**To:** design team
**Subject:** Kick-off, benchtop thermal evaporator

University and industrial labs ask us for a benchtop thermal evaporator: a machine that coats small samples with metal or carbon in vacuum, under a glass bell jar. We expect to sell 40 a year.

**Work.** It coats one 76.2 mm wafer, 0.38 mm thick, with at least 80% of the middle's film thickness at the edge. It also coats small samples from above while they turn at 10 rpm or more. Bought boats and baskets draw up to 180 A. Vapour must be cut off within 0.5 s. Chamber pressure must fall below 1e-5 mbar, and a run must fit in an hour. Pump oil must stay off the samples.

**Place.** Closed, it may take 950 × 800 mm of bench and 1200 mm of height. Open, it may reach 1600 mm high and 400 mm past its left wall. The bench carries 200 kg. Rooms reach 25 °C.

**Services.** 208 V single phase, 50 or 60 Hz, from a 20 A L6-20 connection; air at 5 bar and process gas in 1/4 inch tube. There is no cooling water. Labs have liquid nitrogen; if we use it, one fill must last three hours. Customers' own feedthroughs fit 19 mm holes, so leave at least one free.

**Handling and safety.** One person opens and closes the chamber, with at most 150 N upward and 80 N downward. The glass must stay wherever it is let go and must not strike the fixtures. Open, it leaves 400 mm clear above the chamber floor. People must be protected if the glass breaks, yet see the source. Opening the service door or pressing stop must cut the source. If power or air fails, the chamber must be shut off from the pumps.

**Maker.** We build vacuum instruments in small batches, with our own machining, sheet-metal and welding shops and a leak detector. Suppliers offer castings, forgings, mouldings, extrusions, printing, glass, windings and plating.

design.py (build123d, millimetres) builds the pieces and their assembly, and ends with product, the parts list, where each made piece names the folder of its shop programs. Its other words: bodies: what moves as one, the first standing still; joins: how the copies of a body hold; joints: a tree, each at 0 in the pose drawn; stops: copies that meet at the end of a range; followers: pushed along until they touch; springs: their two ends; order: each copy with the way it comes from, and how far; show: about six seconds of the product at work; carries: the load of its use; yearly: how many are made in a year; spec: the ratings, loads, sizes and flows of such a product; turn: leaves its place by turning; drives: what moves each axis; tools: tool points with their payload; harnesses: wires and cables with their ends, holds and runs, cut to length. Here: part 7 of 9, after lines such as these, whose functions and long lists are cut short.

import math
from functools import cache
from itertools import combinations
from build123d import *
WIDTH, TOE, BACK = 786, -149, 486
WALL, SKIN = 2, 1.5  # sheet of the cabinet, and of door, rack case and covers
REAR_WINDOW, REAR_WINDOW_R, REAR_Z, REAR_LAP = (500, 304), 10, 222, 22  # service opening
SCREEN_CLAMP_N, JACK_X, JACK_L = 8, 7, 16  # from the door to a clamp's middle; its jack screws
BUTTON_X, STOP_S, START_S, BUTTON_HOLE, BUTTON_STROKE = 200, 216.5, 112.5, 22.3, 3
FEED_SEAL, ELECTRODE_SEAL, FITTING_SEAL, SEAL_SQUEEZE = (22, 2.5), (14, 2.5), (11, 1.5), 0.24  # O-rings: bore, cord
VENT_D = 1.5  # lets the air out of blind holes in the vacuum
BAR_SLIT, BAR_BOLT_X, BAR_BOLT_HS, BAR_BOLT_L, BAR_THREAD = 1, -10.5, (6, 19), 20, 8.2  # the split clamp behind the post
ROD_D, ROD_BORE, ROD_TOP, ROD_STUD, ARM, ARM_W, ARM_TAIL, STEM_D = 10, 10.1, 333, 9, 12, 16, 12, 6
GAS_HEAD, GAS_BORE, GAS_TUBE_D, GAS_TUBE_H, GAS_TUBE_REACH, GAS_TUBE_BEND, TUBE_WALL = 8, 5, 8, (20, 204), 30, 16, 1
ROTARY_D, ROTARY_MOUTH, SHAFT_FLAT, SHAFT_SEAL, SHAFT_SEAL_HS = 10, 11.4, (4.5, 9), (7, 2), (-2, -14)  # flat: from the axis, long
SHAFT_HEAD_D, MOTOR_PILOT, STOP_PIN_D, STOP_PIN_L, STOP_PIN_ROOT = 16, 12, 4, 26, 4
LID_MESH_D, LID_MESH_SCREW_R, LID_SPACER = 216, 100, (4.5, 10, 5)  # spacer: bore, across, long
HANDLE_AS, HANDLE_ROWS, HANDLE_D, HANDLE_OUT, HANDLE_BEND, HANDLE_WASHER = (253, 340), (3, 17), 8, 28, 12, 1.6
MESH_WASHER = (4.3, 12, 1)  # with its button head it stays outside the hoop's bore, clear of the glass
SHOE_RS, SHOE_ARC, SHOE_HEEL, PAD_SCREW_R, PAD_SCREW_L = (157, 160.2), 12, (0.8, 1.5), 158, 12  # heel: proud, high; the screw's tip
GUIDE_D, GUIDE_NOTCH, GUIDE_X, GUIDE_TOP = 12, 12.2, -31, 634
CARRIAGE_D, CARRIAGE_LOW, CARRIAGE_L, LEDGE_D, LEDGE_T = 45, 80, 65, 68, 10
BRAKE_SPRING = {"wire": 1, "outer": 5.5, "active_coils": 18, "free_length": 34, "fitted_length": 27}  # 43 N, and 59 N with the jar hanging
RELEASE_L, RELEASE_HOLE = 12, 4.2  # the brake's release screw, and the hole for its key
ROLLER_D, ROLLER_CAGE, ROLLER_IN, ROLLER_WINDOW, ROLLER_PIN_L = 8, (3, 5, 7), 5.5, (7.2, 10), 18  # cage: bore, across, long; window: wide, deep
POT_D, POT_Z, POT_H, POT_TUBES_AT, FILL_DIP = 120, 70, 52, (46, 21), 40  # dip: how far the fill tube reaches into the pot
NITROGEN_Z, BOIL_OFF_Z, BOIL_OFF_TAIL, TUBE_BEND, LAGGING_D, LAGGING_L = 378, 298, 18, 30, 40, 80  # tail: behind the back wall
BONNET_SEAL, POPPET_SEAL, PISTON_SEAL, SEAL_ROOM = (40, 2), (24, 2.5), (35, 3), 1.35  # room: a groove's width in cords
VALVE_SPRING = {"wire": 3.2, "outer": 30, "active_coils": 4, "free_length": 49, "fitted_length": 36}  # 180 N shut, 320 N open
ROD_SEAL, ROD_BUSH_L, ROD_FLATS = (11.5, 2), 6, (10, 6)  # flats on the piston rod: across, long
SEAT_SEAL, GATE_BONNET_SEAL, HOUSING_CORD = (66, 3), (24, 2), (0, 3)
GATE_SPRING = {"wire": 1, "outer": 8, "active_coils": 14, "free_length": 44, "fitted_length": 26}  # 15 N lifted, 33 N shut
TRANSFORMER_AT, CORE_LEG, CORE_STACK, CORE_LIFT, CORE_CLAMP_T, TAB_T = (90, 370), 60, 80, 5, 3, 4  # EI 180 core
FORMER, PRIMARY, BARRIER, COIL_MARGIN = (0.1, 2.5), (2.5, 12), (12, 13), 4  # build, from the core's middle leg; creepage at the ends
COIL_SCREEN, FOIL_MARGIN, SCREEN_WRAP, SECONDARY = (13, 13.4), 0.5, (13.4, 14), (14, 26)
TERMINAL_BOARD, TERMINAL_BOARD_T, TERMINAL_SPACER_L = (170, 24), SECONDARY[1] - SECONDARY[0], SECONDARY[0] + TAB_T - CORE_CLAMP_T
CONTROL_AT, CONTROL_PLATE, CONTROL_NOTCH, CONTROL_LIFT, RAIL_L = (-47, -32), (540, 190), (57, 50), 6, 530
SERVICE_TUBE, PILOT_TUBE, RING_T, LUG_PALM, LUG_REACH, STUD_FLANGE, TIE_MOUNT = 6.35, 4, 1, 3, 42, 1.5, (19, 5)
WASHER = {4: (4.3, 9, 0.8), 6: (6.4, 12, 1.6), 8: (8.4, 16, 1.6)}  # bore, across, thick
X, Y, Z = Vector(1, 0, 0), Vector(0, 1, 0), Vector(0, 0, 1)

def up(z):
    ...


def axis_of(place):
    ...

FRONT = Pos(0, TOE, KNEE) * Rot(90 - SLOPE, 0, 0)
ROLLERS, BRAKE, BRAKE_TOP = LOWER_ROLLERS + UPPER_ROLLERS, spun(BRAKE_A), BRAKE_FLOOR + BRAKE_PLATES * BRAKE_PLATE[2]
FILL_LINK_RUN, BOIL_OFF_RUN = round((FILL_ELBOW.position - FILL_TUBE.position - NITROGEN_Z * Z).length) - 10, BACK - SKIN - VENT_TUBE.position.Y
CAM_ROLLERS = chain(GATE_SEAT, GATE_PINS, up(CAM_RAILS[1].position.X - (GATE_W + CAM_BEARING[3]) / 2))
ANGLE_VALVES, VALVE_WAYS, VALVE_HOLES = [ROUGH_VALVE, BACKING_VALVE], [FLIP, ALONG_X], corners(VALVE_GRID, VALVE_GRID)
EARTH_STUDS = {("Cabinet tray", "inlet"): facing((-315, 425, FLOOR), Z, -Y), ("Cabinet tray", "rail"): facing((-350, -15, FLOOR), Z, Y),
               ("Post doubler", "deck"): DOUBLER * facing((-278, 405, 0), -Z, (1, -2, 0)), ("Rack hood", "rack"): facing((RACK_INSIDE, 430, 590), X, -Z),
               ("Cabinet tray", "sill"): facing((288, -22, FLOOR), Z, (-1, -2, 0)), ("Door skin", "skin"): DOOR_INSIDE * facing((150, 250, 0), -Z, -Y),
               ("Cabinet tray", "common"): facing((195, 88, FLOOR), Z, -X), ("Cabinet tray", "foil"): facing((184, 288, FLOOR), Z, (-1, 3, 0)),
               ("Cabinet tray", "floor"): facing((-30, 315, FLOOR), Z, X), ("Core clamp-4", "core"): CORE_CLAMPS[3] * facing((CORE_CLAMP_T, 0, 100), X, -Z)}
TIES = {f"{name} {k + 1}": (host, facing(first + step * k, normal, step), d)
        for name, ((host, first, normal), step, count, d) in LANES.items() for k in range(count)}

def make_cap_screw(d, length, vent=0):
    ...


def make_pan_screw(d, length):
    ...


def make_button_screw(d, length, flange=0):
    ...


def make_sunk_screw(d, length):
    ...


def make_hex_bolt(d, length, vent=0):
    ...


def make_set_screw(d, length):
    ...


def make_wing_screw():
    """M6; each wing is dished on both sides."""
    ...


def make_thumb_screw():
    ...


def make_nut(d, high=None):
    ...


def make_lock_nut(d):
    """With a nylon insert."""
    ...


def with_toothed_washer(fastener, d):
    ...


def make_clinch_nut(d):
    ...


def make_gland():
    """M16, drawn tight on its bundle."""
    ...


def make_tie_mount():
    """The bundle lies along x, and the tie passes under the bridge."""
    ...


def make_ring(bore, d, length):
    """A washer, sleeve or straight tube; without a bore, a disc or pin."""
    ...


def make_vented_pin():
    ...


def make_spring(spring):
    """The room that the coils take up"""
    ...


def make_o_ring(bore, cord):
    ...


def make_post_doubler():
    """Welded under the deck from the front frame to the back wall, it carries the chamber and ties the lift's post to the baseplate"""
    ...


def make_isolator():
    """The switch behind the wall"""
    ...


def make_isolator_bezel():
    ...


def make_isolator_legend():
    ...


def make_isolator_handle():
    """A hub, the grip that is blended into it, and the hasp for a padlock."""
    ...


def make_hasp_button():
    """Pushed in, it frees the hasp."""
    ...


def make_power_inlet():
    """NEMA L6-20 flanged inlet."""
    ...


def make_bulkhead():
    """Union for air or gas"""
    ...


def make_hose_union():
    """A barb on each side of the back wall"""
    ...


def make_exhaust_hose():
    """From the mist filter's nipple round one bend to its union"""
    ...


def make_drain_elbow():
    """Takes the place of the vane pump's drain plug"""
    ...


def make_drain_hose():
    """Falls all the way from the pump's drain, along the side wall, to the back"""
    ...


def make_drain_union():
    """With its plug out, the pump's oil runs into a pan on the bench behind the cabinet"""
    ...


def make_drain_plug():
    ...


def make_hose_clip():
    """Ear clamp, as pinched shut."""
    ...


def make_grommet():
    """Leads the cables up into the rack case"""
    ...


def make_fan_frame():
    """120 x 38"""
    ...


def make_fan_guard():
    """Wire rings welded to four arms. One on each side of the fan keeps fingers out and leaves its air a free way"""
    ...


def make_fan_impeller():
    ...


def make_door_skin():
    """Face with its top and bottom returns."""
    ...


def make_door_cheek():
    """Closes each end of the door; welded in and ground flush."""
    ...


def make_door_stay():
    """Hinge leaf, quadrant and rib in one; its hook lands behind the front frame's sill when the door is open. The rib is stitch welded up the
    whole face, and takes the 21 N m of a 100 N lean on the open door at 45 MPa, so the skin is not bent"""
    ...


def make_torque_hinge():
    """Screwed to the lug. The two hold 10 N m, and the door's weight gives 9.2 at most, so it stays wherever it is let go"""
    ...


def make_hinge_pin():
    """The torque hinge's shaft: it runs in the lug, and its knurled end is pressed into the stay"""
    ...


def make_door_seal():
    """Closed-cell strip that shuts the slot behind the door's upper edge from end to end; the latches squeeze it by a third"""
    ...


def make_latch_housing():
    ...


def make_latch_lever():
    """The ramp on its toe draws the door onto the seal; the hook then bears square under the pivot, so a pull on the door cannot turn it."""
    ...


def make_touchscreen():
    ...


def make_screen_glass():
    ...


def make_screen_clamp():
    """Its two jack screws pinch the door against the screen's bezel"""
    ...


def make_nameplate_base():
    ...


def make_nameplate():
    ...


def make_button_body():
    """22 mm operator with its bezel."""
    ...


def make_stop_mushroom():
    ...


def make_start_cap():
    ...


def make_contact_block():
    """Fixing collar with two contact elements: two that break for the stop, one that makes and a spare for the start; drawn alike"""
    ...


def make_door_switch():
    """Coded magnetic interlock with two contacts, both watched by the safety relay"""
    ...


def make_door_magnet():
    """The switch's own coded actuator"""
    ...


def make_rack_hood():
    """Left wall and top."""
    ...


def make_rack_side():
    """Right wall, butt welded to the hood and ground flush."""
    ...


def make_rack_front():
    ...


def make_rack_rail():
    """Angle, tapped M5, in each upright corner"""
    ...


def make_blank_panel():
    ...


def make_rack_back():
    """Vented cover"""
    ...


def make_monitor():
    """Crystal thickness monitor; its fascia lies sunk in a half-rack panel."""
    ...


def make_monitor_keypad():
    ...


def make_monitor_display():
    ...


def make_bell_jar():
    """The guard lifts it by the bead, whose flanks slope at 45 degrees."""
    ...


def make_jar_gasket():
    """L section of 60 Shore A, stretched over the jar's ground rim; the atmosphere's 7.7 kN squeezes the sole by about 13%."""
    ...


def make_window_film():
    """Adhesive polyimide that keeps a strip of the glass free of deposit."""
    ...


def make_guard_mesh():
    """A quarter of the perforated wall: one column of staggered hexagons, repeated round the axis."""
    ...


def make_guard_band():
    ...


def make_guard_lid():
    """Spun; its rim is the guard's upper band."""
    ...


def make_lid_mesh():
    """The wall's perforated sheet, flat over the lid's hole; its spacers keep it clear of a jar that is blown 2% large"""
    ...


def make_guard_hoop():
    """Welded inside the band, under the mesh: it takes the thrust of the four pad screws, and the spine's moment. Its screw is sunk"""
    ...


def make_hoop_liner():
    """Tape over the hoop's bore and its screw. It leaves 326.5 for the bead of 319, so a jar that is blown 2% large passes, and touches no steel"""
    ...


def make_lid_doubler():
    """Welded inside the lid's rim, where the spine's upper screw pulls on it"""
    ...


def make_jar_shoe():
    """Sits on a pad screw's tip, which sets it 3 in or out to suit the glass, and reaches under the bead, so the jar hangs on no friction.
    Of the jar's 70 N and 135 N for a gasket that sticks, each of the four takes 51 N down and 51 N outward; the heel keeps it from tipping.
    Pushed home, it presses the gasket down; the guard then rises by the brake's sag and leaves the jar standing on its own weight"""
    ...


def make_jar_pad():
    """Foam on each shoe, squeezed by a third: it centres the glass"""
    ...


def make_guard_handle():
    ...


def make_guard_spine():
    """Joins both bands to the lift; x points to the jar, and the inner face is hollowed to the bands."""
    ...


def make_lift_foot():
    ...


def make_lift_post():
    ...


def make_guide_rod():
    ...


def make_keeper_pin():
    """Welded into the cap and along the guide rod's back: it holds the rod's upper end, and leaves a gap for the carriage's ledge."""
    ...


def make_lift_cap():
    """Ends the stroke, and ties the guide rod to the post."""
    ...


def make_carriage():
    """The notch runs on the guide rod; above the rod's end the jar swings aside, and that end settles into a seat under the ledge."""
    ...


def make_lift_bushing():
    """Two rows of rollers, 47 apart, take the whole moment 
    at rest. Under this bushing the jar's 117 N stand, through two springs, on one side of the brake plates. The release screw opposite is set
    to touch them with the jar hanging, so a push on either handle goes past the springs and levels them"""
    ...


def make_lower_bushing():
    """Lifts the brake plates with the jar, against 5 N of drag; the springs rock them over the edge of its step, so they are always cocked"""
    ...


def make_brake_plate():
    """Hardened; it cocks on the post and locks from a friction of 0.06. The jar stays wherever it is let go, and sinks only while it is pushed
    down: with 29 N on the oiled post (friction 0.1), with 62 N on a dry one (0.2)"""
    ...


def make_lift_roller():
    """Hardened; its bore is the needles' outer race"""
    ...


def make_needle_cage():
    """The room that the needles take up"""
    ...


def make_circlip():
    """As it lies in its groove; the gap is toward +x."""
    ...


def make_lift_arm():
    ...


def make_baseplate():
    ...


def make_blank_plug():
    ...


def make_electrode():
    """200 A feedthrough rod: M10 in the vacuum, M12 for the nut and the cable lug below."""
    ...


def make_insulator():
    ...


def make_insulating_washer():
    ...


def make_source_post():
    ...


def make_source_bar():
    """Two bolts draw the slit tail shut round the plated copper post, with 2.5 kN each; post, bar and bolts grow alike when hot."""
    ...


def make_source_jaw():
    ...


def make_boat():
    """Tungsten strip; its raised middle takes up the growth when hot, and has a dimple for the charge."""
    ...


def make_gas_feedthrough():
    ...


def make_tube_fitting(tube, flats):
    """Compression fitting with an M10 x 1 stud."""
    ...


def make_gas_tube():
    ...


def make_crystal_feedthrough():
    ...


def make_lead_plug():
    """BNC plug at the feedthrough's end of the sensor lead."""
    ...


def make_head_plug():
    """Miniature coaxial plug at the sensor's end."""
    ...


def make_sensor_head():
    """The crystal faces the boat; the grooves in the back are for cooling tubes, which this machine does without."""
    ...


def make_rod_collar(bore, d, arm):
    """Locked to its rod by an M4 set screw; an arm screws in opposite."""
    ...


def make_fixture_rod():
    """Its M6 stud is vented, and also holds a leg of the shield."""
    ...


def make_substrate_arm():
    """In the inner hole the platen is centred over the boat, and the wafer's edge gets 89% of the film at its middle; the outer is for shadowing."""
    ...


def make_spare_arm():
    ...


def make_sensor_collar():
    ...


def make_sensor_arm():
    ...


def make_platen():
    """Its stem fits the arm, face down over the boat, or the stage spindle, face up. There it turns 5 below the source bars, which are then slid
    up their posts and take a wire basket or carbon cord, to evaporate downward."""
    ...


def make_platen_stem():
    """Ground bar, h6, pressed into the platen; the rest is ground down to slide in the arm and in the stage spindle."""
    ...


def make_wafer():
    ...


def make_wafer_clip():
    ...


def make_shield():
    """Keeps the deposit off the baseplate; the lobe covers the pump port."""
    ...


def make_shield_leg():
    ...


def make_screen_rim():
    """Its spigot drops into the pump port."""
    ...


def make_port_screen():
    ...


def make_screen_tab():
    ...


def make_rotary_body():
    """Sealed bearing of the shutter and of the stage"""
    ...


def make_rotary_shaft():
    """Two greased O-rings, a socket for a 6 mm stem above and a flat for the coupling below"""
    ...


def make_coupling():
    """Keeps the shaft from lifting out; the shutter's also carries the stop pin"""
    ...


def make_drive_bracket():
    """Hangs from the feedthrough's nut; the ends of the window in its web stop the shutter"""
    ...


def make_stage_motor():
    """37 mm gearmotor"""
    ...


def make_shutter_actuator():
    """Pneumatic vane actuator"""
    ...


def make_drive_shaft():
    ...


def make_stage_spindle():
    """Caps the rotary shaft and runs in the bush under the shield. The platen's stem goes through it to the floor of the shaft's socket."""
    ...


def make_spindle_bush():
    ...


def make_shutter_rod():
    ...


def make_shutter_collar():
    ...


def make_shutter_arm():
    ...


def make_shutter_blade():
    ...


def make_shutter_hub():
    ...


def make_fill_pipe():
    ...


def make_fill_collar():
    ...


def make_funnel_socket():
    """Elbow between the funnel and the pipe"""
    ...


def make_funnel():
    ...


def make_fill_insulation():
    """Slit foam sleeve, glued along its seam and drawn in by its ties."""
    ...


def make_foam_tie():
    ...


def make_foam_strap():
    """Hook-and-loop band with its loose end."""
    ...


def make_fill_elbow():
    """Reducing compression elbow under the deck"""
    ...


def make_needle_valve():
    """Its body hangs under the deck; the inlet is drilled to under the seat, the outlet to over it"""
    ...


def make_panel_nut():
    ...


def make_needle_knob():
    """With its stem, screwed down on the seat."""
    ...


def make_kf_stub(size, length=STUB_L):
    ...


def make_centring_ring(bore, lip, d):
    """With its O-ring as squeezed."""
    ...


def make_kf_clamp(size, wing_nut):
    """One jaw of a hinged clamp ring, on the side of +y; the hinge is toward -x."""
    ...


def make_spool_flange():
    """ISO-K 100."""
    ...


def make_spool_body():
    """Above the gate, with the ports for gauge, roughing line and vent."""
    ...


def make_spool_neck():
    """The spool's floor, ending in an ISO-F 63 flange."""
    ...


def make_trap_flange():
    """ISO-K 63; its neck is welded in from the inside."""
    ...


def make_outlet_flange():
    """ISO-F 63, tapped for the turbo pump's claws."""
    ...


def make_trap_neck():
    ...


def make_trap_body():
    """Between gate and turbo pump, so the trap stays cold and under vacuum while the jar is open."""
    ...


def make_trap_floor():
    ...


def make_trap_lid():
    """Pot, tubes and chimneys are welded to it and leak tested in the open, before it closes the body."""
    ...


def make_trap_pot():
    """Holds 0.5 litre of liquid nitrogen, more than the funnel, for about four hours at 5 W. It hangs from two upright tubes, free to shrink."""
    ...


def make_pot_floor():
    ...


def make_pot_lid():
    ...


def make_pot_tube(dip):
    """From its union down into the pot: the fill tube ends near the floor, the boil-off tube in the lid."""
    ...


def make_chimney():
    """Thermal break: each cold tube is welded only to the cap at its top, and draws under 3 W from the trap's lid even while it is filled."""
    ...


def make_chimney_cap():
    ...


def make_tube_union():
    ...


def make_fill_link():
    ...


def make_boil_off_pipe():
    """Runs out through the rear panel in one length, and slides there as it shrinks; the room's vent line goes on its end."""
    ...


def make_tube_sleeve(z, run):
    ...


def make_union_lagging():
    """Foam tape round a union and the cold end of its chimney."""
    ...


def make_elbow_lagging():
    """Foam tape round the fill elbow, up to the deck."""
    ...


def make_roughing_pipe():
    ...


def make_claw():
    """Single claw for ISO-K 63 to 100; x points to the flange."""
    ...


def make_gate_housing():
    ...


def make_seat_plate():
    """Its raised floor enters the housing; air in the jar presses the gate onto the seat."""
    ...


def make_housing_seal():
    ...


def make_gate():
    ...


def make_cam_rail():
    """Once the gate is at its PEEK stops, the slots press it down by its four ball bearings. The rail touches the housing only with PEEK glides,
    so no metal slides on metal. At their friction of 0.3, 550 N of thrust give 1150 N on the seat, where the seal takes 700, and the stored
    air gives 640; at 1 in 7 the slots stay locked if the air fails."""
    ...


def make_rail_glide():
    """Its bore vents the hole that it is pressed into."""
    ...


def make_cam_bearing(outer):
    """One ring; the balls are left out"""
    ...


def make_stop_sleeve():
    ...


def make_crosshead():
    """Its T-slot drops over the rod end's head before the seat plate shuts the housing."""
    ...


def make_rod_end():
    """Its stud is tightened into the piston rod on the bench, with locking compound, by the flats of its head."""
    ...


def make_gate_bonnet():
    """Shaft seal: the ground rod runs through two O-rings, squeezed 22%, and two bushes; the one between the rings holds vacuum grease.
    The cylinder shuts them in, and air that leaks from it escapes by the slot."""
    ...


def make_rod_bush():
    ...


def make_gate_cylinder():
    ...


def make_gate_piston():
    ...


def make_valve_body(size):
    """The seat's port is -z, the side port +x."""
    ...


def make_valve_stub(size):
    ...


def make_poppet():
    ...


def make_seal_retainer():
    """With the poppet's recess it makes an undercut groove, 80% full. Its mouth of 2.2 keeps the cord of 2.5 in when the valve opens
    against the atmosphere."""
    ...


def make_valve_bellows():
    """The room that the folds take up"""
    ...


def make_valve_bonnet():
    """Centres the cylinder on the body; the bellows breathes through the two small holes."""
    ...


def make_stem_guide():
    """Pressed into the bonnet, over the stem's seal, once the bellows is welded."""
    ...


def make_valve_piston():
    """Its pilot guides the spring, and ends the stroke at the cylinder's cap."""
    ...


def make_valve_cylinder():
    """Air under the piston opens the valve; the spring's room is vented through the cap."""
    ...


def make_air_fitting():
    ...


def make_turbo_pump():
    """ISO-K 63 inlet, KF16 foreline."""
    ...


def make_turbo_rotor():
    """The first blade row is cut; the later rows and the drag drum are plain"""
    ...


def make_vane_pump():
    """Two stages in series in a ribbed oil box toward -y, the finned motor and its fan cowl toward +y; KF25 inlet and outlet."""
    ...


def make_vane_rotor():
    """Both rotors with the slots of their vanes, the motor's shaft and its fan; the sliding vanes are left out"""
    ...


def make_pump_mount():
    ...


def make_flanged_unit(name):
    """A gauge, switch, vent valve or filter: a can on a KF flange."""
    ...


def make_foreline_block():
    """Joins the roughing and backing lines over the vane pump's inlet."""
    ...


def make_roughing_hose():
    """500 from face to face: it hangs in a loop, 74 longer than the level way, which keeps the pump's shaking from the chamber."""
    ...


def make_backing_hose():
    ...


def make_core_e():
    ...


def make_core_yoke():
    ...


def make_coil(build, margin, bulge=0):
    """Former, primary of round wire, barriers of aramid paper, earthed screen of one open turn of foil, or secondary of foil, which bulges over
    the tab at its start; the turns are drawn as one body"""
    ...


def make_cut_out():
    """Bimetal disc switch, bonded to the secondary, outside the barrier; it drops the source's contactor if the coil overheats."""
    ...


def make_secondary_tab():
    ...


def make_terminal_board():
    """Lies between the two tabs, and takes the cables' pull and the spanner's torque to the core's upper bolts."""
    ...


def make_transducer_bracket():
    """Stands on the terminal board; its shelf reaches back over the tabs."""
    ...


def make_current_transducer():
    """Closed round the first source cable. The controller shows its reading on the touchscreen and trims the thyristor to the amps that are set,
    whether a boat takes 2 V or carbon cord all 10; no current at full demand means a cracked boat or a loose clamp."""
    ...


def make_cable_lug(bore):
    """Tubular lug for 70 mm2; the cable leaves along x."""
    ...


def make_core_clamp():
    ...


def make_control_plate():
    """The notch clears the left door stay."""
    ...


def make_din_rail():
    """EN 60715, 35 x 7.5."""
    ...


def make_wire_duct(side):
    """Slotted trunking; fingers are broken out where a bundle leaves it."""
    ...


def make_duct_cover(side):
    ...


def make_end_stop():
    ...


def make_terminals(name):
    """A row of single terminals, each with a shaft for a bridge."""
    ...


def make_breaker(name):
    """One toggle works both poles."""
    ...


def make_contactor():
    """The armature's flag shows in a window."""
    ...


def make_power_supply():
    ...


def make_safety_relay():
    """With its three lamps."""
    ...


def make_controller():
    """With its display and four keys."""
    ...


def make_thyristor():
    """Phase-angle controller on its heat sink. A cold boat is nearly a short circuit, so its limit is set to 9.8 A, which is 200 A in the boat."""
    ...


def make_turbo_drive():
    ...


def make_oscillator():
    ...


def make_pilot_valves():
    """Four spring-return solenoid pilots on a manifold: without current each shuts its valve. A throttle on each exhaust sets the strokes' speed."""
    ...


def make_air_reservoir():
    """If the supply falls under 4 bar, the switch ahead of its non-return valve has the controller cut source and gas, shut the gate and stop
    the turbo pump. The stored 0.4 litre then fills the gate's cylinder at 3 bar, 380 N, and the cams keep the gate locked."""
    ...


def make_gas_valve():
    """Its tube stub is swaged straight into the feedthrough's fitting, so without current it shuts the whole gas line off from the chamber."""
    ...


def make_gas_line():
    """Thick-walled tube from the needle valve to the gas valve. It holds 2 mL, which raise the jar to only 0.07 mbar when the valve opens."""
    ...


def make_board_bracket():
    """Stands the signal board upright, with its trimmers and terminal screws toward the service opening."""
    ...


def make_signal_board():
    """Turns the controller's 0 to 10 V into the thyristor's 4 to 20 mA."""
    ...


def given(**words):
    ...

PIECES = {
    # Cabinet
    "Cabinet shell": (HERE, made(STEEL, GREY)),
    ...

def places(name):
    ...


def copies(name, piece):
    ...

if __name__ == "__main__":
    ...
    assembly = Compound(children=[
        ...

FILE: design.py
        *copies("Rear screw", with_toothed_washer(make_pan_screw(4, 8), 4)),  # Rear screw
        *copies("Fan frame", make_fan_frame()),  # Fan frame
        *copies("Fan impeller", make_fan_impeller()),  # Fan impeller
        *copies("Fan guard", make_fan_guard()),  # Fan guard
        *copies("Fan screw", make_pan_screw(4, 12)),  # Fan screw
        *copies("Isolator", make_isolator()),  # Isolator
        *copies("Isolator bezel", make_isolator_bezel()),  # Isolator bezel
        *copies("Isolator handle", make_isolator_handle()),  # Isolator handle
        *copies("Hasp button", make_hasp_button()),  # Hasp button
        *copies("Isolator legend", make_isolator_legend()),  # Isolator legend
        *copies("Isolator screw", make_pan_screw(4, 16)),  # Isolator screw
        *copies("Power inlet", make_power_inlet()),  # Power inlet
        *copies("Inlet screw", make_pan_screw(4, 10)),  # Inlet screw
        *copies("Inlet nut", make_nut(4)),  # Inlet nut
        *copies("Service union", make_bulkhead()),  # Service union
        *copies("Union nut", make_nut(12)),  # Union nut
        *copies("Exhaust union", make_hose_union()),  # Exhaust union
        *copies("Exhaust nut", make_nut(18)),  # Exhaust nut
        *copies("Drain union", make_drain_union()),  # Drain union
        *copies("Drain nut", make_nut(18)),  # Drain nut
        *copies("Drain seal", make_o_ring(*FITTING_SEAL)),  # Drain seal
        *copies("Drain plug", make_drain_plug()),  # Drain plug
        *copies("Grommet", make_grommet()),  # Grommet
        *copies("Door gland", make_gland()),  # Door gland
        *copies("Gland nut", make_nut(16)),  # Gland nut
        *copies("Tie mount", make_tie_mount()),  # Tie mount
        *copies("Door skin", make_door_skin()),  # Door skin
        *copies("Door cheek", make_door_cheek()),  # Door cheek
        *copies("Door stay", make_door_stay()),  # Door stay
        *copies("Hinge pin", make_hinge_pin()),  # Hinge pin
        *copies("Torque hinge", make_torque_hinge()),  # Torque hinge
        *copies("Hinge screw", make_cap_screw(4, 8)),  # Hinge screw
        *copies("Latch housing", make_latch_housing()),  # Latch housing
        *copies("Latch lever", make_latch_lever()),  # Latch lever
        *copies("Touchscreen", make_touchscreen()),  # Touchscreen
        *copies("Screen glass", make_screen_glass()),  # Screen glass
        *copies("Screen clamp", make_screen_clamp()),  # Screen clamp
        *copies("Screen screw", make_cap_screw(4, 16)),  # Screen screw
        *copies("Jack screw", make_set_screw(4, JACK_L)),  # Jack screw
        *copies("Nameplate base", make_nameplate_base()),  # Nameplate base
        *copies("Nameplate", make_nameplate()),  # Nameplate
        *copies("Stop legend", make_ring(BUTTON_HOLE, 62, 0.5)),  # Stop legend
        *copies("Stop button", make_button_body()),  # Stop button
        *copies("Stop mushroom", make_stop_mushroom()),  # Stop mushroom
        *copies("Start button", make_button_body()),  # Start button
        *copies("Start cap", make_start_cap()),  # Start cap
        *copies("Contact block", make_contact_block()),  # Contact block
        *copies("Door switch", make_door_switch()),  # Door switch
        *copies("Switch screw", make_pan_screw(4, 8)),  # Switch screw
        *copies("Door magnet", make_door_magnet()),  # Door magnet
        *copies("Door seal", make_door_seal()),  # Door seal
        *copies("Rack hood", make_rack_hood()),  # Rack hood
        *copies("Rack side", make_rack_side()),  # Rack side
        *copies("Rack front", make_rack_front()),  # Rack front
        *copies("Rack rail", make_rack_rail()),  # Rack rail
        *copies("Rack bolt", make_cap_screw(5, 8)),  # Rack bolt
        *copies("Blank panel", make_blank_panel()),  # Blank panel
        *copies("Monitor", make_monitor()),  # Monitor
        *copies("Monitor keypad", make_monitor_keypad()),  # Monitor keypad
        *copies("Monitor display", make_monitor_display()),  # Monitor display
        *copies("Panel washer", make_ring(5.3, 12, 1.5)),  # Panel washer
        *copies("Panel screw", make_pan_screw(5, 10)),  # Panel screw
        *copies("Rack back", make_rack_back()),  # Rack back
        *copies("Rack back screw", make_pan_screw(5, 10)),  # Rack back screw
        *copies("Bell jar", make_bell_jar()),  # Bell jar
        *copies("Jar gasket", make_jar_gasket()),  # Jar gasket
        *copies("Window film", make_window_film()),  # Window film
        *copies("Guard mesh", make_guard_mesh()),  # Guard mesh
        *copies("Guard band", make_guard_band()),  # Guard band
        *copies("Guard lid", make_guard_lid()),  # Guard lid
        *copies("Lid doubler", make_lid_doubler()),  # Lid doubler
        *copies("Lid mesh", make_lid_mesh()),  # Lid mesh
        *copies("Lid spacer", make_ring(*LID_SPACER)),  # Lid spacer
        *copies("Lid mesh screw", make_pan_screw(4, 12)),  # Lid mesh screw
        *copies("Lid mesh nut", make_nut(4)),  # Lid mesh nut
        *copies("Guard hoop", make_guard_hoop()),  # Guard hoop
        *copies("Hoop screw", make_sunk_screw(6, 16)),  # Hoop screw
        *copies("Hoop liner", make_hoop_liner()),  # Hoop liner
        *copies("Pad screw", make_set_screw(6, PAD_SCREW_L)),  # Pad screw
        *copies("Jar shoe", make_jar_shoe()),  # Jar shoe
        *copies("Jar pad", make_jar_pad()),  # Jar pad
        *copies("Guard handle", make_guard_handle()),  # Guard handle
        *copies("Handle washer", make_ring(4.3, 12, HANDLE_WASHER)),  # Handle washer
        *copies("Mesh washer", make_ring(*MESH_WASHER)),  # Mesh washer
        *copies("Handle screw", make_button_screw(4, 10, 9.4)),  # Handle screw
        *copies("Guard spine", make_guard_spine()),  # Guard spine
        *copies("Spine screw", make_button_screw(6, 16)),  # Spine screw
        *copies("Carriage", make_carriage()),  # Carriage
        *copies("Lift arm", make_lift_arm()),  # Lift arm
        *copies("Lift arm screw", make_cap_screw(6, 20)),  # Lift arm screw
        *copies("Lift bushing", make_lift_bushing()),  # Lift bushing
        *copies("Lower bushing", make_lower_bushing()),  # Lower bushing
        *copies("Brake plate", make_brake_plate()),  # Brake plate
        *copies("Brake spring", make_spring(BRAKE_SPRING)),  # Brake spring
        *copies("Release screw", make_set_screw(4, RELEASE_L)),  # Release screw
        *copies("Lift roller", make_lift_roller()),  # Lift roller
        *copies("Needle cage", make_needle_cage()),  # Needle cage
        *copies("Roller pin", make_ring(0, ROLLER_CAGE[0], ROLLER_PIN_L)),  # Roller pin
        *copies("Circlip", make_circlip()),  # Circlip
        *copies("Lift foot", make_lift_foot()),  # Lift foot
        *copies("Lift post", make_lift_post()),  # Lift post
        *copies("Post screw", make_cap_screw(8, 20)),  # Post screw
        *copies("Guide rod", make_guide_rod()),  # Guide rod
        *copies("Guide set screw", make_set_screw(5, 8)),  # Guide set screw
        *copies("Lift cap", make_lift_cap()),  # Lift cap
        *copies("Cap screw", make_sunk_screw(5, 16)),  # Cap screw
        *copies("Keeper pin", make_keeper_pin()),  # Keeper pin
        *copies("Post doubler", make_post_doubler()),  # Post doubler
        *copies("Lift bolt", make_cap_screw(8, 16)),  # Lift bolt
        *copies("Baseplate", make_baseplate()),  # Baseplate
        *copies("Baseplate washer", make_ring(*WASHER[6])),  # Baseplate washer
        *copies("Baseplate screw", make_cap_screw(6, 16)),  # Baseplate screw
        *copies("Earth screw", with_toothed_washer(make_cap_screw(6, 10), 6)),  # Earth screw
        *copies("Feedthrough seal", make_o_ring(*FEED_SEAL)),  # Feedthrough seal
        *copies("Feedthrough nut", make_nut(18)),  # Feedthrough nut
        *copies("Blank plug", make_blank_plug()),  # Blank plug
        *copies("Insulator", make_insulator()),  # Insulator
        *copies("Electrode seal", make_o_ring(*ELECTRODE_SEAL)),  # Electrode seal
        *copies("Electrode", make_electrode()),  # Electrode
        *copies("Insulating washer", make_insulating_washer()),  # Insulating washer
        *copies("Electrode nut", make_nut(12)),  # Electrode nut
        *copies("Lug nut", make_nut(12)),  # Lug nut
        *copies("Stud nut", make_nut(10)),  # Stud nut
        *copies("Gas feedthrough", make_gas_feedthrough()),  # Gas feedthrough
        *copies("Fitting seal", make_o_ring(*FITTING_SEAL)),  # Fitting seal
        *copies("Gas fitting", make_tube_fitting(GAS_TUBE_D, 14)),  # Gas fitting
        *copies("Gas inlet fitting", make_tube_fitting(SERVICE_TUBE, 17)),  # Gas inlet fitting
        *copies("Gas tube", make_gas_tube()),  # Gas tube
        *copies("Crystal feedthrough", make_crystal_feedthrough()),  # Crystal feedthrough
        *copies("Source post", make_source_post()),  # Source post
        *copies("Post nut", make_nut(10)),  # Post nut
        *copies("Source bar", make_source_bar()),  # Source bar
        *copies("Bar bolt", make_hex_bolt(4, BAR_BOLT_L, 1)),  # Bar bolt
        *copies("Boat", make_boat()),  # Boat
        *copies("Source jaw", make_source_jaw()),  # Source jaw
        *copies("Wing screw", make_wing_screw()),  # Wing screw
        *copies("Shield", make_shield()),  # Shield
        *copies("Shield leg", make_shield_leg()),  # Shield leg
        *copies("Shield washer", make_ring(*WASHER[4])),  # Shield washer
        *copies("Shield screw", make_cap_screw(4, 10)),  # Shield screw
        *copies("Shield nut", make_nut(4)),  # Shield nut
        *copies("Leg screw", make_cap_screw(6, 10, VENT_D)),  # Leg screw
        *copies("Screen rim", make_screen_rim()),  # Screen rim
        *copies("Port screen", make_port_screen()),  # Port screen
        *copies("Screen tab", make_screen_tab()),  # Screen tab
        *copies("Fixture rod", make_fixture_rod()),  # Fixture rod
        *copies("Substrate arm", make_substrate_arm()),  # Substrate arm
        *copies("Spare arm", make_spare_arm()),  # Spare arm
        *copies("Arm thumb screw", make_thumb_screw()),  # Arm thumb screw
        *copies("Stem thumb screw", make_thumb_screw()),  # Stem thumb screw
        *copies("Platen", make_platen()),  # Platen
        *copies("Platen stem", make_platen_stem()),  # Platen stem
        *copies("Stem collar", make_rod_collar(STEM_D, 16, 0)),  # Stem collar
        *copies("Stem set screw", make_set_screw(4, 5)),  # Stem set screw
        *copies("Wafer", make_wafer()),  # Wafer
        *copies("Wafer clip", make_wafer_clip()),  # Wafer clip
        *copies("Clip screw", make_cap_screw(3, 5)),  # Clip screw
        *copies("Sensor collar", make_sensor_collar()),  # Sensor collar
        *copies("Sensor set screw", make_set_screw(4, 5)),  # Sensor set screw
        *copies("Sensor arm", make_sensor_arm()),  # Sensor arm
        *copies("Sensor nut", make_nut(5, 2.5)),  # Sensor nut
        *copies("Sensor head", make_sensor_head()),  # Sensor head
        *copies("Sensor crystal", make_ring(0, 14, 0.3)),  # Sensor crystal
        *copies("Lead plug", make_lead_plug()),  # Lead plug
        *copies("Head plug", make_head_plug()),  # Head plug
        *copies("Rotary body", make_rotary_body()),  # Rotary body
        *copies("Rotary nut", make_nut(18)),  # Rotary nut
        *copies("Rotary shaft", make_rotary_shaft()),  # Rotary shaft
        *copies("Shaft seal", make_o_ring(*SHAFT_SEAL)),  # Shaft seal
        *copies("Socket set screw", make_set_screw(4, 5)),  # Socket set screw
        *copies("Coupling", make_coupling()),  # Coupling
        *copies("Shutter stop pin", make_ring(0, STOP_PIN_D, STOP_PIN_L)),  # Shutter stop pin
        *copies("Shaft set screw", make_set_screw(4, 5)),  # Shaft set screw
        *copies("Motor set screw", make_set_screw(4, 5)),  # Motor set screw
        *copies("Drive bracket", make_drive_bracket()),  # Drive bracket
        *copies("Drive screw", make_hex_bolt(3, 8)),  # Drive screw
        *copies("Shutter actuator", make_shutter_actuator()),  # Shutter actuator
        *copies("Actuator shaft", make_drive_shaft()),  # Actuator shaft
        *copies("Stage motor", make_stage_motor()),  # Stage motor
        *copies("Stage motor shaft", make_drive_shaft()),  # Stage motor shaft
        *copies("Stage spindle", make_stage_spindle()),  # Stage spindle
        *copies("Spindle set screw", make_set_screw(4, 5)),  # Spindle set screw
        *copies("Spindle bush", make_spindle_bush()),  # Spindle bush
        *copies("Bush screw", make_cap_screw(3, 6)),  # Bush screw
        *copies("Shutter rod", make_shutter_rod()),  # Shutter rod
        *copies("Shutter collar", make_shutter_collar()),  # Shutter collar
        *copies("Shutter set screw", make_set_screw(4, 5)),  # Shutter set screw
        *copies("Shutter arm", make_shutter_arm()),  # Shutter arm
        *copies("Shutter hub", make_shutter_hub()),  # Shutter hub
        *copies("Hub set screw", make_set_screw(4, 5)),  # Hub set screw
        *copies("Shutter blade", make_shutter_blade()),  # Shutter blade
        *copies("Fill collar", make_fill_collar()),  # Fill collar
        *copies("Collar screw", make_cap_screw(4, 10)),  # Collar screw
        *copies("Collar set screw", make_set_screw(5, 16)),  # Collar set screw
        *copies("Fill pipe", make_fill_pipe()),  # Fill pipe
        *copies("Funnel socket", make_funnel_socket()),  # Funnel socket
        *copies("Funnel", make_funnel()),  # Funnel
        *copies("Fill insulation", make_fill_insulation()),  # Fill insulation
        *copies("Foam tie", make_foam_tie()),  # Foam tie
        *copies("Foam strap", make_foam_strap()),  # Foam strap
        *copies("Fill elbow", make_fill_elbow()),  # Fill elbow
        *copies("Needle valve", make_needle_valve()),  # Needle valve
        *copies("Needle knob", make_needle_knob()),  # Needle knob
        *copies("Panel nut", make_panel_nut()),  # Panel nut
        *copies("Spool flange", make_spool_flange()),  # Spool flange
        *copies("Spool body", make_spool_body()),  # Spool body
        *copies("Spool neck", make_spool_neck()),  # Spool neck
        *copies("Trap flange", make_trap_flange()),  # Trap flange
        *copies("Outlet flange", make_outlet_flange()),  # Outlet flange
        *copies("Trap neck", make_trap_neck()),  # Trap neck
        *copies("Trap lid", make_trap_lid()),  # Trap lid
        *copies("Trap body", make_trap_body()),  # Trap body
        *copies("Trap floor", make_trap_floor()),  # Trap floor
        *copies("Trap pot", make_trap_pot()),  # Trap pot
        *copies("Pot lid", make_pot_lid()),  # Pot lid
        *copies("Pot floor", make_pot_floor()),  # Pot floor
        *copies("Pot fill tube", make_pot_tube(FILL_DIP)),  # Pot fill tube
        *copies("Boil off tube", make_pot_tube(WALL)),  # Boil off tube
        *copies("Chimney", make_chimney()),  # Chimney
        *copies("Chimney cap", make_chimney_cap()),  # Chimney cap
        *copies("Tube union", make_tube_union()),  # Tube union
        *copies("Fill link", make_fill_link()),  # Fill link
        *copies("Boil off pipe", make_boil_off_pipe()),  # Boil off pipe
        *copies("Fill link sleeve", make_tube_sleeve(NITROGEN_Z, FILL_LINK_RUN - 23)),  # Fill link sleeve
        *copies("Boil off sleeve", make_tube_sleeve(BOIL_OFF_Z, BOIL_OFF_RUN + 2 * WALL)),  # Boil off sleeve
        *copies("Union lagging", make_union_lagging()),  # Union lagging
        *copies("Elbow lagging", make_elbow_lagging()),  # Elbow lagging
        *copies("Roughing pipe", make_roughing_pipe()),  # Roughing pipe
        *copies("KF25 stub", make_kf_stub(25)),  # KF25 stub
        *copies("KF16 stub", make_kf_stub(16)),  # KF16 stub
        *copies("ISO100 ring", make_centring_ring(98, 101.7, 118)),  # ISO100 ring
        *copies("ISO63 ring", make_centring_ring(66, 69.7, 86)),  # ISO63 ring
        *copies("KF25 ring", make_centring_ring(24, 26, 38)),  # KF25 ring
        *copies("KF16 ring", make_centring_ring(15.5, 17, 28)),  # KF16 ring
        *copies("KF25 clamp", make_kf_clamp(25, True)),  # KF25 clamp
        *copies("KF25 clamp jaw", make_kf_clamp(25, False)),  # KF25 clamp jaw
        *copies("KF16 clamp", make_kf_clamp(16, True)),  # KF16 clamp
        *copies("KF16 clamp jaw", make_kf_clamp(16, False)),  # KF16 clamp jaw
        *copies("Claw", make_claw()),  # Claw
        *copies("Claw bolt", make_hex_bolt(8, 30)),  # Claw bolt
        *copies("Gate housing", make_gate_housing()),  # Gate housing
        *copies("Seat plate", make_seat_plate()),  # Seat plate
        *copies("Housing seal", make_housing_seal()),  # Housing seal
        *copies("Housing screw", make_cap_screw(5, 16)),  # Housing screw
        *copies("Seat seal", make_o_ring(*SEAT_SEAL)),  # Seat seal
        *copies("Gate stop", make_vented_pin()),  # Gate stop
        *copies("Stop sleeve", make_stop_sleeve()),  # Stop sleeve
        *copies("Gate", make_gate()),  # Gate
        *copies("Gate pin", make_vented_pin()),  # Gate pin

        *copies("Cam bearing", make_cam_bearing(False)),  # Cam bearing
        *copies("Cam roller", make_cam_bearing(True)),  # Cam roller
        *copies("Gate spring", make_spring(GATE_SPRING)),  # Gate spring
        *copies("Cam rail", make_cam_rail()),  # Cam rail
        *copies("Rail glide", make_rail_glide()),  # Rail glide
        *copies("Crosshead", make_crosshead()),  # Crosshead
        *copies("Crosshead screw", make_cap_screw(4, 20, 1)),  # Crosshead screw
        *copies("Rod end", make_rod_end()),  # Rod end
        *copies("Gate bonnet", make_gate_bonnet()),  # Gate bonnet
        *copies("Rod seal", make_o_ring(*ROD_SEAL)),  # Rod seal
        *copies("Rod bush", make_rod_bush()),  # Rod bush
        *copies("Gate bonnet seal", make_o_ring(*GATE_BONNET_SEAL)),  # Gate bonnet seal
        *copies("Gate cylinder", make_gate_cylinder()),  # Gate cylinder
        *copies("Gate piston", make_gate_piston()),  # Gate piston
        *copies("Cylinder bolt", make_cap_screw(5, 150)),  # Cylinder bolt
        *copies("Gate bolt", make_hex_bolt(8, 25)),  # Gate bolt
        *copies("Turbo pump", make_turbo_pump()),  # Turbo pump
        *copies("Turbo rotor", make_turbo_rotor()),  # Turbo rotor
        *copies("Roughing valve body", make_valve_body(25)),  # Roughing valve body
        *copies("Backing valve body", make_valve_body(16)),  # Backing valve body
        *copies("KF25 valve stub", make_valve_stub(25)),  # KF25 valve stub
        *copies("KF16 valve stub", make_valve_stub(16)),  # KF16 valve stub
        *copies("Poppet", make_poppet()),  # Poppet
        *copies("Poppet seal", make_o_ring(*POPPET_SEAL)),  # Poppet seal
        *copies("Seal retainer", make_seal_retainer()),  # Seal retainer
        *copies("Retainer screw", make_cap_screw(4, 8, 1)),  # Retainer screw
        *copies("Stem seal", make_o_ring(*SHAFT_SEAL)),  # Stem seal
        *copies("Valve bellows", make_valve_bellows()),  # Valve bellows
        *copies("Valve bonnet", make_valve_bonnet()),  # Valve bonnet
        *copies("Bonnet seal", make_o_ring(*BONNET_SEAL)),  # Bonnet seal
        *copies("Stem guide", make_stem_guide()),  # Stem guide
        *copies("Valve piston", make_valve_piston()),  # Valve piston
        *copies("Piston seal", make_o_ring(*PISTON_SEAL)),  # Piston seal
        *copies("Valve spring", make_spring(VALVE_SPRING)),  # Valve spring
        *copies("Valve cylinder", make_valve_cylinder()),  # Valve cylinder
        *copies("Valve screw", make_cap_screw(4, 25)),  # Valve screw
        *copies("Air fitting", make_air_fitting()),  # Air fitting
        *copies("Vacuum gauge", make_flanged_unit("Vacuum gauge")),  # Vacuum gauge
        *copies("Vent valve", make_flanged_unit("Vent valve")),  # Vent valve
        *copies("Vacuum switch", make_flanged_unit("Vacuum switch")),  # Vacuum switch
        *copies("Foreline gauge", make_flanged_unit("Foreline gauge")),  # Foreline gauge
        *copies("Vane pump", make_vane_pump()),  # Vane pump
        *copies("Vane rotor", make_vane_rotor()),  # Vane rotor
        *copies("Pump mount", make_pump_mount()),  # Pump mount
        *copies("Pump nut", make_lock_nut(6)),  # Pump nut
        *copies("Mount nut", make_lock_nut(6)),  # Mount nut
        *copies("Mist filter", make_flanged_unit("Mist filter")),  # Mist filter
        *copies("Foreline block", make_foreline_block()),  # Foreline block
        *copies("Roughing hose", make_roughing_hose()),  # Roughing hose
        *copies("Backing hose", make_backing_hose()),  # Backing hose
        *copies("Exhaust hose", make_exhaust_hose()),  # Exhaust hose
        *copies("Hose clip", make_hose_clip()),  # Hose clip
        *copies("Drain elbow", make_drain_elbow()),  # Drain elbow
        *copies("Drain hose", make_drain_hose()),  # Drain hose
        *copies("Drain clip", make_hose_clip()),  # Drain clip
        *copies("Core", make_core_e()),  # Core
        *copies("Core yoke", make_core_yoke()),  # Core yoke
        *copies("Coil former", make_coil(FORMER, 0)),  # Coil former
        *copies("Primary winding", make_coil(PRIMARY, COIL_MARGIN)),  # Primary winding
        *copies("Coil barrier", make_coil(BARRIER, 0)),  # Coil barrier
        *copies("Coil screen", make_coil(COIL_SCREEN, FOIL_MARGIN)),  # Coil screen
        *copies("Screen wrap", make_coil(SCREEN_WRAP, 0)),  # Screen wrap
        *copies("Secondary winding", make_coil(SECONDARY, COIL_MARGIN, TAB_T)),  # Secondary winding
        *copies("Secondary tab", make_secondary_tab()),  # Secondary tab
        *copies("Terminal board", make_terminal_board()),  # Terminal board
        *copies("Terminal spacer", make_ring(6.4, 14, TERMINAL_SPACER_L)),  # Terminal spacer
        *copies("Terminal washer", make_ring(*WASHER[6])),  # Terminal washer
        *copies("Terminal screw", make_cap_screw(5, 25)),  # Terminal screw
        *copies("Terminal nut", make_nut(5)),  # Terminal nut
        *copies("Thermal cut-out", make_cut_out()),  # Thermal cut-out
        *copies("Tab lug", make_cable_lug(8.4)),  # Tab lug
        *copies("Electrode lug", make_cable_lug(12.5)),  # Electrode lug
        *copies("Tab bolt", make_hex_bolt(8, 20)),  # Tab bolt
        *copies("Tab washer", make_ring(*WASHER[8])),  # Tab washer
        *copies("Tab nut", make_lock_nut(8)),  # Tab nut
        *copies("Core clamp", make_core_clamp()),  # Core clamp
        *copies("Core bolt", make_hex_bolt(6, 100)),  # Core bolt
        *copies("Yoke bolt", make_hex_bolt(6, 130)),  # Yoke bolt
        *copies("Core nut", make_lock_nut(6)),  # Core nut
        *copies("Transformer screw", make_cap_screw(6, 12)),  # Transformer screw
        *copies("Transducer bracket", make_transducer_bracket()),  # Transducer bracket
        *copies("Bracket screw", make_cap_screw(4, 12)),  # Bracket screw
        *copies("Transducer nut", make_clinch_nut(4)),  # Transducer nut
        *copies("Current transducer", make_current_transducer()),  # Current transducer
        *copies("Transducer screw", make_cap_screw(4, 8)),  # Transducer screw
        *copies("Thyristor", make_thyristor()),  # Thyristor
        *copies("Turbo drive", make_turbo_drive()),  # Turbo drive
        *copies("Oscillator", make_oscillator()),  # Oscillator
        *copies("Oscillator screw", make_pan_screw(4, 6)),  # Oscillator screw
        *copies("Pilot valves", make_pilot_valves()),  # Pilot valves
        *copies("Air reservoir", make_air_reservoir()),  # Air reservoir
        *copies("Gas valve", make_gas_valve()),  # Gas valve
        *copies("Gas line", make_gas_line()),  # Gas line
        *copies("Floor screw", make_cap_screw(4, 8)),  # Floor screw
        *copies("Board bracket", make_board_bracket()),  # Board bracket
        *copies("Signal board", make_signal_board()),  # Signal board
        *copies("Board screw", make_pan_screw(3, 6)),  # Board screw
        *copies("Control plate", make_control_plate()),  # Control plate
        *copies("Rail nut", make_clinch_nut(4)),  # Rail nut
        *copies("Plate spacer", make_ring(4.5, 10, CONTROL_LIFT)),  # Plate spacer
        *copies("Control screw", make_cap_screw(4, 16)),  # Control screw
        *copies("DIN rail", make_din_rail()),  # DIN rail
        *copies("Front duct", make_wire_duct("front")),  # Front duct
        *copies("Front duct cover", make_duct_cover("front")),  # Front duct cover
        *copies("Rear duct", make_wire_duct("rear")),  # Rear duct
        *copies("Rear duct cover", make_duct_cover("rear")),  # Rear duct cover
        *copies("Rail screw", make_pan_screw(4, 6)),  # Rail screw
        *copies("End stop", make_end_stop()),  # End stop
        *copies("Earth terminals", make_terminals("Earth terminals")),  # Earth terminals
        *copies("Main breaker", make_breaker("Main breaker")),  # Main breaker
        *copies("Control breaker", make_breaker("Control breaker")),  # Control breaker
        *copies("Source breaker", make_breaker("Source breaker")),  # Source breaker
        *copies("Pump breaker", make_breaker("Pump breaker")),  # Pump breaker
        *copies("Contactor", make_contactor()),  # Contactor
        *copies("Power supply", make_power_supply()),  # Power supply
        *copies("Safety relay", make_safety_relay()),  # Safety relay
        *copies("Controller", make_controller()),  # Controller
        *copies("Fuse terminals", make_terminals("Fuse terminals")),  # Fuse terminals
        *copies("Field terminals", make_terminals("Field terminals")),  # Field terminals
        *copies("Door terminals", make_terminals("Door terminals")),  # Door terminals
    ])


# ---------------------------------------------------------------- product

def every(*names):
    """The copies of the pieces named; the name of a copy stands for itself."""
    return [copy for name in names for copy in ([f"{name}-{k + 1}" for k in range(len(places(name)))] if name in PIECES else [name])]


def place_of(copy):
    name, _, number = copy.rpartition("-")
    return places(name)[int(number) - 1]


def xyz(vector):
    return [round(v, 4) + 0 for v in vector]


def joined(kind, first, second):
    """The copies of two pieces joined in turn; the fewer are shared evenly among the others."""
    a, b = every(first), every(second)
    count = max(len(a), len(b))
    return [[a[k * len(a) // count], b[k * len(b) // count], kind] for k in range(count)]


def put(names, *moves):
    """One step; the moves lead from the place outward."""
    step = {"put": every(*names.split(", "))}
    return {**step, "path": [xyz(move) for move in moves]} if moves else step


def fit(names, travel=40, *then):
    """Steps in which each copy comes along its own axis, those of one piece and one direction together."""
    steps = {}
    for name in names.split(", "):
        for copy in every(name):
            steps.setdefault((name, *xyz(axis_of(place_of(copy)) * travel)), []).append(copy)
    return [put(", ".join(group), key[1:], *then) for key, group in steps.items()]


def wrap(names, how):
    return {**put(names), "in_place": how}


def group(name, *steps):
    return {"group": name, "steps": list(steps)}


def joint(name, kind, on, moves, at, axis, span=None, **words):
    return given(name=name, type=kind, on=on, moves=moves, at=xyz(at.position), axis=xyz(axis), range=span, **words)


def drive(name, case, output, rated, peak, speed):
    return {"joint": name, "by": every(case, output), "rated": rated, "peak": peak, "speed": speed, "brake": False}


def flow(of, bar, start, end, bore, valve=None, stroke=0):
    way = {"of": of, "bar": bar, "in": xyz(start.position), "out": xyz(end.position), "bore": bore}
    return {**way, "open": {valve: stroke}, "shut": {valve: 0}} if valve else way


def mate(copy, face, at=Location()):
    place = place_of(copy) * at
    return [copy, face, xyz(place.position), xyz(axis_of(place))]


def fixed_to(host, name):
    """The earth studs or tie mounts on one piece."""
    return ", ".join(copy for copy, on in HOSTS.items() if on == host and copy.startswith(name))


def way_out(at):
    """From a place in the empty cabinet to its middle, and out through the front."""
    return Vector(0, BACK / 2, REAR_Z) - at.position, FORWARD


def clamp(size, k, *then):
    """Both jaws of a KF clamp, closed round the flanges from either side."""
    return [put(copy, 24 * Plane(place_of(copy)).y_dir, *then) for copy in (f"KF{size} clamp jaw-{k}", f"KF{size} clamp-{k}")]


def claws(numbers, *then):
    """Each claw is hooked in from the side, then bolted."""
    planes = {k: Plane(place_of(f"Claw-{k}")) for k in numbers}
    return [step for k, at in planes.items() for step in (put(f"Claw-{k}", 8 * at.z_dir, -12 * at.x_dir, 22 * at.z_dir, *then),
                                                          put(f"Claw bolt-{k}", 31 * at.z_dir, -12 * at.x_dir, *then))]


def low_claws(numbers, *then):
    """Over the trap's lid, each claw goes in with its bolt already in it."""
    return [step for k in numbers for step in (group(f"claw {k}", put(f"Claw-{k}"), *fit(f"Claw bolt-{k}")),
                                               put(f"@claw {k}", -11 * Z, -12 * Plane(place_of(f"Claw-{k}")).x_dir, *then))]


def roller_row(numbers, way):
    """Each roller goes into its window, and its pin is pressed through."""
    return [step for k in numbers for step in (put(f"@{ROLLER_BODIES[k]}", way), *fit(f"Roller pin-{k + 1}"))]


def door_hinge(k, along, across):
    """The shaft is pressed through the lug into the stay, and the barrel screwed to the lug; on the bench the door is open for it"""
    moves = along, 100 * UPHILL, -50 * OUT, 50 * Y + 60 * Z, across, REARWARD
    return [put(f"Torque hinge-{k}, Hinge pin-{k}", *moves), put(f"Hinge screw-{2 * k - 1}, Hinge screw-{2 * k}", *moves)]


def angle_valve(k, name, size):
    """The bellows is welded between poppet and bonnet; that insert goes into the body, and the cylinder is drawn down over the spring."""
    def own(*names):
        return ", ".join(copy for piece in names for copy in every(piece)[(k - 1) * len(places(piece)) // 2:k * len(places(piece)) // 2])

    return [group(f"bellows {k}", put(own("Poppet")), *fit(own("Valve bellows", "Valve bonnet"), 70)),
            group(f"insert {k}", put(f"@bellows {k}"), *fit(own("Poppet seal"), -20), *fit(own("Seal retainer", "Retainer screw"), 20),
                  *fit(own("Stem seal", "Stem guide", "Bonnet seal", "Valve piston", "Piston seal"), 70)),
            group(name, put(f"{name.capitalize()} body"), *fit(f"KF{size} valve stub"), put(f"@insert {k}", 70 * axis_of(ANGLE_VALVES[k - 1])),
                  *fit(own("Valve spring", "Valve cylinder", "Valve screw", "Air fitting"), 80))]


def sprung(name, length, *bodies):
    """Each copy of a spring or bellows, from the body at its foot to the one at its head."""
    return [{"copy": copy, "from": [foot, xyz(at.position)], "to": [head, xyz((at * up(length)).position)]}
            for copy, at, (foot, head) in zip(every(name), places(name), bodies)]


OUT, UPHILL = axis_of(FRONT), Plane(FRONT).y_dir
FORWARD, REARWARD = -700 * Y, 700 * Y  # out through the cabinet's two openings
PARKED = GUIDE_TOP - (CARRIAGE_LOW + CARRIAGE_L - LEDGE_T)  # the carriage's ledge is level with the guide rod's end
HOSTS = {**dict(zip(every("Earth stud"), (host for host, _ in EARTH_STUDS))), **dict(zip(every("Tie mount"), (host for host, _, _ in TIES.values())))}
POPPETS = ("roughing poppet", "backing poppet")
ROLLER_BODIES = [f"roller {k + 1}" for k in range(len(ROLLERS))]
CAM_BODIES = [f"cam roller {k + 1}" for k in range(len(CAM_ROLLERS))]

CABINET_STEPS = [
    put("Cabinet tray"), *fit("Rear nut, Switch nut, Floor nut, Transformer nut"), put("Floor rib", -40 * Z), put("Sill gusset", 200 * Y + 40 * Z, 400 * Z),
    put("Hinge lug, Latch keeper, Gutter", 60 * OUT), *fit(fixed_to("Cabinet tray", "Earth stud"), 40, -200 * X),
    group("shell", put("Cabinet shell"), *fit("Deck nut"), put("Post doubler", -400 * Z), *fit(fixed_to("Post doubler", "Earth stud"), 400)),
    put("@shell", 450 * Z),
    *(put(copy, 20 * axis_of(place_of(copy)), *way_out(place_of(copy) * up(20)))
      for host in ("Cabinet tray", "Cabinet shell", "Post doubler") for copy in fixed_to(host, "Tie mount").split(", ")),
    put("Foot, Skid", -60 * Z), *fit("Foot nut", 220, FORWARD),
    put("Skid screw-1, Skid screw-2", 235 * Z, -60 * X, FORWARD), put("Skid screw-3, Skid screw-4", 235 * Z, 60 * X, FORWARD), put("Grommet", 40 * Z),
    *fit("Door gland", 30, 120 * Z, FORWARD), *fit("Gland nut"),
    *fit("Service union, Exhaust union, Drain union, Drain seal, Drain plug, Power inlet, Inlet screw", 60),
    *(put(copy, -60 * Y, *way_out(place_of(copy) * up(60))) for copy in every("Union nut", "Exhaust nut", "Drain nut")),
    *fit("Inlet nut", 160, REARWARD),
    group("post", put("Lift foot"), *fit("Lift post, Post screw", 70)), put("@post", 60 * Z),
    *fit("Lift bolt", 60, 60 * X, FORWARD), *fit("Oscillator, Oscillator screw", 60, FORWARD),
    *fit("Fill collar", 60), *fit("Collar screw", 60, FORWARD)]

ELECTRIC_STEPS = [
    group("pump", put("Vane pump, Vane rotor"), put("Pump mount", -40 * Z), *fit("Drain elbow"),
          put("Pump nut-1, Pump nut-3", 9 * Z, -40 * X), put("Pump nut-2, Pump nut-4", 9 * Z, 40 * X)),
    put("@pump", 115 * Z, -120 * X, FORWARD), *fit("Mount nut"), wrap("Drain hose", "threaded"), wrap("Drain clip", "opened"),
    group("board", put("Board bracket"), put("Standoff", -50 * Y), *fit("Signal board, Board screw")), put("@board", 220 * Z, FORWARD),
    *fit("Air reservoir", 110, FORWARD), *fit("Thyristor, Turbo drive, Pilot valves, Floor screw", 220, FORWARD),
    group("secondary", put("Secondary winding"), put("Secondary tab", 100 * Z), put("Terminal board", 60 * Z), *fit("Terminal screw, Terminal nut", 30)),
    group("coil", put("Coil former"), *(wrap(name, "wound") for name in ("Primary winding", "Coil barrier", "Coil screen", "Screen wrap")),
          put("@secondary", 130 * Z), *fit("Thermal cut-out", 100)),
    group("earthed clamp", put("Core clamp-4"), *fit(fixed_to("Core clamp-4", "Earth stud"))),
    group("transformer", put("Core"), put("@coil", 130 * Z), put("Core yoke", 60 * Z), put("Core clamp-1, Core clamp-2", 60 * X),
          put("Core clamp-3", 60 * Y), put("@earthed clamp", -60 * Y), put("Terminal spacer", 60 * Z),
          *fit("Core bolt, Yoke bolt, Terminal washer, Core nut", 140)),
    put("@transformer", 60 * Z, REARWARD), *fit("Transformer screw-1, Transformer screw-2", 220, REARWARD),
    *fit("Transformer screw-3, Transformer screw-4", 30, -25 * X, 30 * Z, REARWARD)]
